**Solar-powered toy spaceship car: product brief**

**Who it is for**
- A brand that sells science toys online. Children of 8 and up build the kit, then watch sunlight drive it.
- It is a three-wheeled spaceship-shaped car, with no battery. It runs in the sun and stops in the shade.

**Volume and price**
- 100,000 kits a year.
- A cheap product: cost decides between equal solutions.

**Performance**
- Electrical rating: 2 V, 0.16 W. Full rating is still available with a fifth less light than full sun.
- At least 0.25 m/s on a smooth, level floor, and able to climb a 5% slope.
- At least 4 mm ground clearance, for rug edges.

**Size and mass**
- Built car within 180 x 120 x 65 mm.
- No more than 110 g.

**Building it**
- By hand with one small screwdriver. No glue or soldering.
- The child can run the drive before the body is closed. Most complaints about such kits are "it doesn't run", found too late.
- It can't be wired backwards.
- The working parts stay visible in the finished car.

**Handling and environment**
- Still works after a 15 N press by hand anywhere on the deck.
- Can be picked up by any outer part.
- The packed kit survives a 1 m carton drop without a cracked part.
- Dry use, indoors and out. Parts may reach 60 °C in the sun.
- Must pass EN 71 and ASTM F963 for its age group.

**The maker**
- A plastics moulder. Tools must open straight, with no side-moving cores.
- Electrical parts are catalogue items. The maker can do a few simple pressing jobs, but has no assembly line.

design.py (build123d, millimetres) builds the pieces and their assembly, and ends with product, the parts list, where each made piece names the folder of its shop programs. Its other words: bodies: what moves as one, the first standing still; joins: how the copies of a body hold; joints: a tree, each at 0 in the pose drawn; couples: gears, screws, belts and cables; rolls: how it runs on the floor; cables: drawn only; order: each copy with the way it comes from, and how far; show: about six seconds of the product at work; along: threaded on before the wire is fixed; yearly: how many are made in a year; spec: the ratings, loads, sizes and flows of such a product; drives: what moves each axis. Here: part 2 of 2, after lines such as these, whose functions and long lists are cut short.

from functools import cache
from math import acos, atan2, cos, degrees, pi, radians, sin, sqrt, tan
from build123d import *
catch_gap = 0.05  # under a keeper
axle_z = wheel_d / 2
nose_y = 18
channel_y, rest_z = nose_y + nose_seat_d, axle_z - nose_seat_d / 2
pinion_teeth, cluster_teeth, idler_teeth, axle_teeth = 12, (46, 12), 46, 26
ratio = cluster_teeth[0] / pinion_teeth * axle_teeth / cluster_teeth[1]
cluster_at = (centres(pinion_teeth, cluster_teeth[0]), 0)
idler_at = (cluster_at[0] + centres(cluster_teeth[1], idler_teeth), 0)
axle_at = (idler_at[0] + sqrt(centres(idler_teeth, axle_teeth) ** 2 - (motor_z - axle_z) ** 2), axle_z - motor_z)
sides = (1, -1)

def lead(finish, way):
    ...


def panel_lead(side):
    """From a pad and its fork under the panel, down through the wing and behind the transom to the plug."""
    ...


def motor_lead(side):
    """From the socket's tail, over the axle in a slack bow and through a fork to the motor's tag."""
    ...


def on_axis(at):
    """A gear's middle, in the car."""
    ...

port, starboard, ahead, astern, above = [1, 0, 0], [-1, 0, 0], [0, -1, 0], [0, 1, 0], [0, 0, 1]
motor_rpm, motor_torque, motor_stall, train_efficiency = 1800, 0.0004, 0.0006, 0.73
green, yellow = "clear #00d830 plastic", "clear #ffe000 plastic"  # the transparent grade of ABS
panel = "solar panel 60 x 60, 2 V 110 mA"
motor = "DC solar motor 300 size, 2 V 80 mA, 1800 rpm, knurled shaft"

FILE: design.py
product = {
    "name": "Solar spaceship car",
    "yearly": 100000,
    "pieces": {
        "Chassis": {"folder": "chassis", "material": "ABS", "finish": green},
        "Hull": {"folder": "hull", "material": "ABS", "finish": green},
        "Canopy": {"folder": "canopy", "material": "ABS", "finish": yellow},
        "Wing": {"folder": "wing", "material": "ABS", "finish": yellow},
        "Nose wheel": {"folder": "nose_wheel", "material": "ABS", "finish": "#ffd800 plastic"},
        "Rear wheel": {"folder": "rear_wheel", "material": "ABS", "finish": "#ffd800 plastic"},
        "Rear axle": {"folder": "rear_axle", "material": "cold-heading steel C10C", "finish": "nickel"},
        "Gear cover": {"folder": "gear_cover", "material": "ABS", "finish": yellow},
        "Motor pinion": {"folder": "motor_pinion", "material": "acetal (POM)", "finish": "white plastic"},
        "Cluster gear": {"folder": "cluster_gear", "material": "PA6", "finish": "white plastic"},
        "Idler": {"folder": "idler", "material": "acetal (POM)", "finish": "white plastic"},
        "Axle gear": {"folder": "axle_gear", "material": "PA6", "finish": "white plastic"},
        "Gear shaft": {"bought": "ISO2338 2x12"},
        "Screw": {"bought": "TAPPING 2x8"},
        "Motor can": {"bought": motor, "material": "steel", "finish": "zinc steel", "grams": 12},
        "Motor rotor": {"bought": motor, "material": "steel", "finish": "steel", "grams": 5},
        "Solar panel": {"bought": panel, "material": "epoxy", "finish": "#3c3a46 plastic", "grams": 10},
        "Panel ribbon": {"bought": panel, "material": "copper", "finish": "tin", "grams": 0.04},
        "Panel plug": {"bought": "keyed 2-pin connector plug, PH 2.0, 2 A", "material": "PA6", "finish": "white plastic", "grams": 0.15},
        "Motor socket": {"bought": "keyed 2-pin connector socket with ears, PH 2.0, 2 A", "material": "PA6", "finish": "white plastic", "grams": 0.3},
    },
    "bodies": {
        "hull": ["Chassis-1"],
        "rear axle": ["Rear axle-1", "Rear wheel-1", "Rear wheel-2", "Axle gear-1"],
        "idler": ["Idler-1"],
        "cluster gear": ["Cluster gear-1"],
        "rotor": ["Motor rotor-1", "Motor pinion-1"],
        "nose wheel": ["Nose wheel-1"],
    },
    "joins": [
        ["Hull-1", "Chassis-1", "press"],
        ["Canopy-1", "Hull-1", "press"],
        ["Wing-1", "Hull-1", "snap"],
        ["Solar panel-1", "Wing-1", "snap"],
        ["Panel ribbon-1", "Solar panel-1", "solder"],
        ["Panel plug-1", "Motor socket-1", "press"],
        ["Motor pinion-1", "Motor rotor-1", "press"],
        ["Axle gear-1", "Rear axle-1", "press"],
        ["Rear wheel-1", "Rear axle-1", "press"],
        ["Rear wheel-2", "Rear axle-1", "press"],
    ],
    "joints": [
        {"name": "rear axle", "type": "hinge", "on": "hull", "moves": "rear axle", "at": on_axis(axle_at), "axis": port},
        {"name": "idler", "type": "hinge", "on": "hull", "moves": "idler", "at": on_axis(idler_at), "axis": port},
        {"name": "cluster gear", "type": "hinge", "on": "hull", "moves": "cluster gear", "at": on_axis(cluster_at), "axis": port},
        {"name": "rotor", "type": "hinge", "on": "hull", "moves": "rotor", "at": on_axis((0, 0)), "axis": port},
        {"name": "nose wheel", "type": "hinge", "on": "hull", "moves": "nose wheel", "at": [0, nose_y, axle_z], "axis": port},
    ],
    "couples": [
        {"follows": "idler", "drive": "rear axle", "ratio": -axle_teeth / idler_teeth, "between": ["Idler-1", "Axle gear-1"]},
        {"follows": "cluster gear", "drive": "idler", "ratio": -idler_teeth / cluster_teeth[1], "between": ["Cluster gear-1", "Idler-1"]},
        {"follows": "rotor", "drive": "cluster gear", "ratio": -cluster_teeth[0] / pinion_teeth, "between": ["Motor pinion-1", "Cluster gear-1"]},
    ],
    "rolls": {
        "along": ahead,
        "wheels": [["rear axle", "Rear wheel-1", "Rear wheel-2"], ["nose wheel", "Nose wheel-1"]],
        "driven_by": "rear axle",
    },
    "drives": [{
        "joint": "rear axle", "by": ["Motor can-1", "Motor rotor-1"], "brake": False,
        "rated": round(motor_torque * ratio * train_efficiency, 4), "peak": round(motor_stall * ratio * train_efficiency, 4), "speed": round(6 * motor_rpm / ratio),
    }],
    # One rail: the panel gives 2 V and up to 110 mA in full sun, straight to the motor, which takes 80 mA
    # at its rated torque. At stall the panel limits the current, so no fuse is needed.
    # The panel comes with its leads and plug, the motor with its leads and socket; the key sets the polarity.
    # Red runs from the port pad (+) through the port pin to the upper tag, black from the lower tag through the other pin to the other pad (-).
    # The leads are 30 AWG, and the connector bears 2 A. There is no driver, switch or sensor: shade or pulling the plug stops the car.
    "cables": [lead(finish, way(side)) for way in (panel_lead, motor_lead) for side, finish in zip(sides, ("red plastic", "black plastic"))],
    "order": [
        # The maker presses on the pinion, flush with the shaft's end, and the axle gear; the rest goes together by hand
        {"group": "motor", "steps": [
            {"put": ["Motor can-1", "Motor rotor-1"]},
            {"put": ["Motor pinion-1"], "from": starboard, "travel": 8},
        ]},
        {"group": "axle", "steps": [
            {"put": ["Rear axle-1"]},
            {"put": ["Axle gear-1"], "from": port, "travel": 45},
            {"put": ["Rear wheel-1"], "from": port, "travel": 16},
            {"put": ["Rear wheel-2"], "from": starboard, "travel": 16},
        ]},
        {"group": "cluster", "steps": [
            {"put": ["Cluster gear-1"]},
            {"put": ["Gear shaft-1"], "from": starboard, "travel": 12},
        ]},
        {"group": "idler", "steps": [
            {"put": ["Idler-1"]},
            {"put": ["Gear shaft-2"], "from": starboard, "travel": 12},
        ]},
        {"group": "train", "steps": [
            {"put": ["@axle"]},
            {"put": ["@idler"], "from": [0, idler_at[0] - axle_at[0], idler_at[1] - axle_at[1]], "travel": 15},
            {"put": ["@cluster"], "from": ahead, "travel": 15},
            {"put": ["@motor"], "from": ahead, "travel": 15},
        ]},
        {"put": ["Chassis-1"]},
        {"put": ["@train"], "from": above, "travel": 30},
        {"put": ["Motor socket-1"], "from": above, "travel": 10},
        {"put": ["Gear cover-1"], "from": above, "travel": 20},
        {"put": ["Screw-1", "Screw-2", "Screw-3"], "from": above, "travel": 22},
        {"put": ["Nose wheel-1"], "path": [[0, 0, -catch_gap], [0, channel_y - nose_y, 0], [0, 0, 30]]},
        {"put": ["Hull-1"], "from": above, "travel": 30},
        {"put": ["Canopy-1"], "from": above, "travel": 12},
        {"put": ["Wing-1"], "from": above, "travel": 15},
        {"put": ["Solar panel-1", "Panel ribbon-1"], "from": above, "travel": 10},
        {"put": ["Panel plug-1"], "from": astern, "travel": 8},
    ],
    "show": [
        {"move": {"rear axle": 180}, "seconds": 1.5},
        {"move": {"rear axle": 1260}, "seconds": 3.5, "steady": True},
        {"move": {"rear axle": 1440}, "seconds": 1},
    ],
    "spec": {"grams": 85, "volts": 2, "watts": 0.16},
}
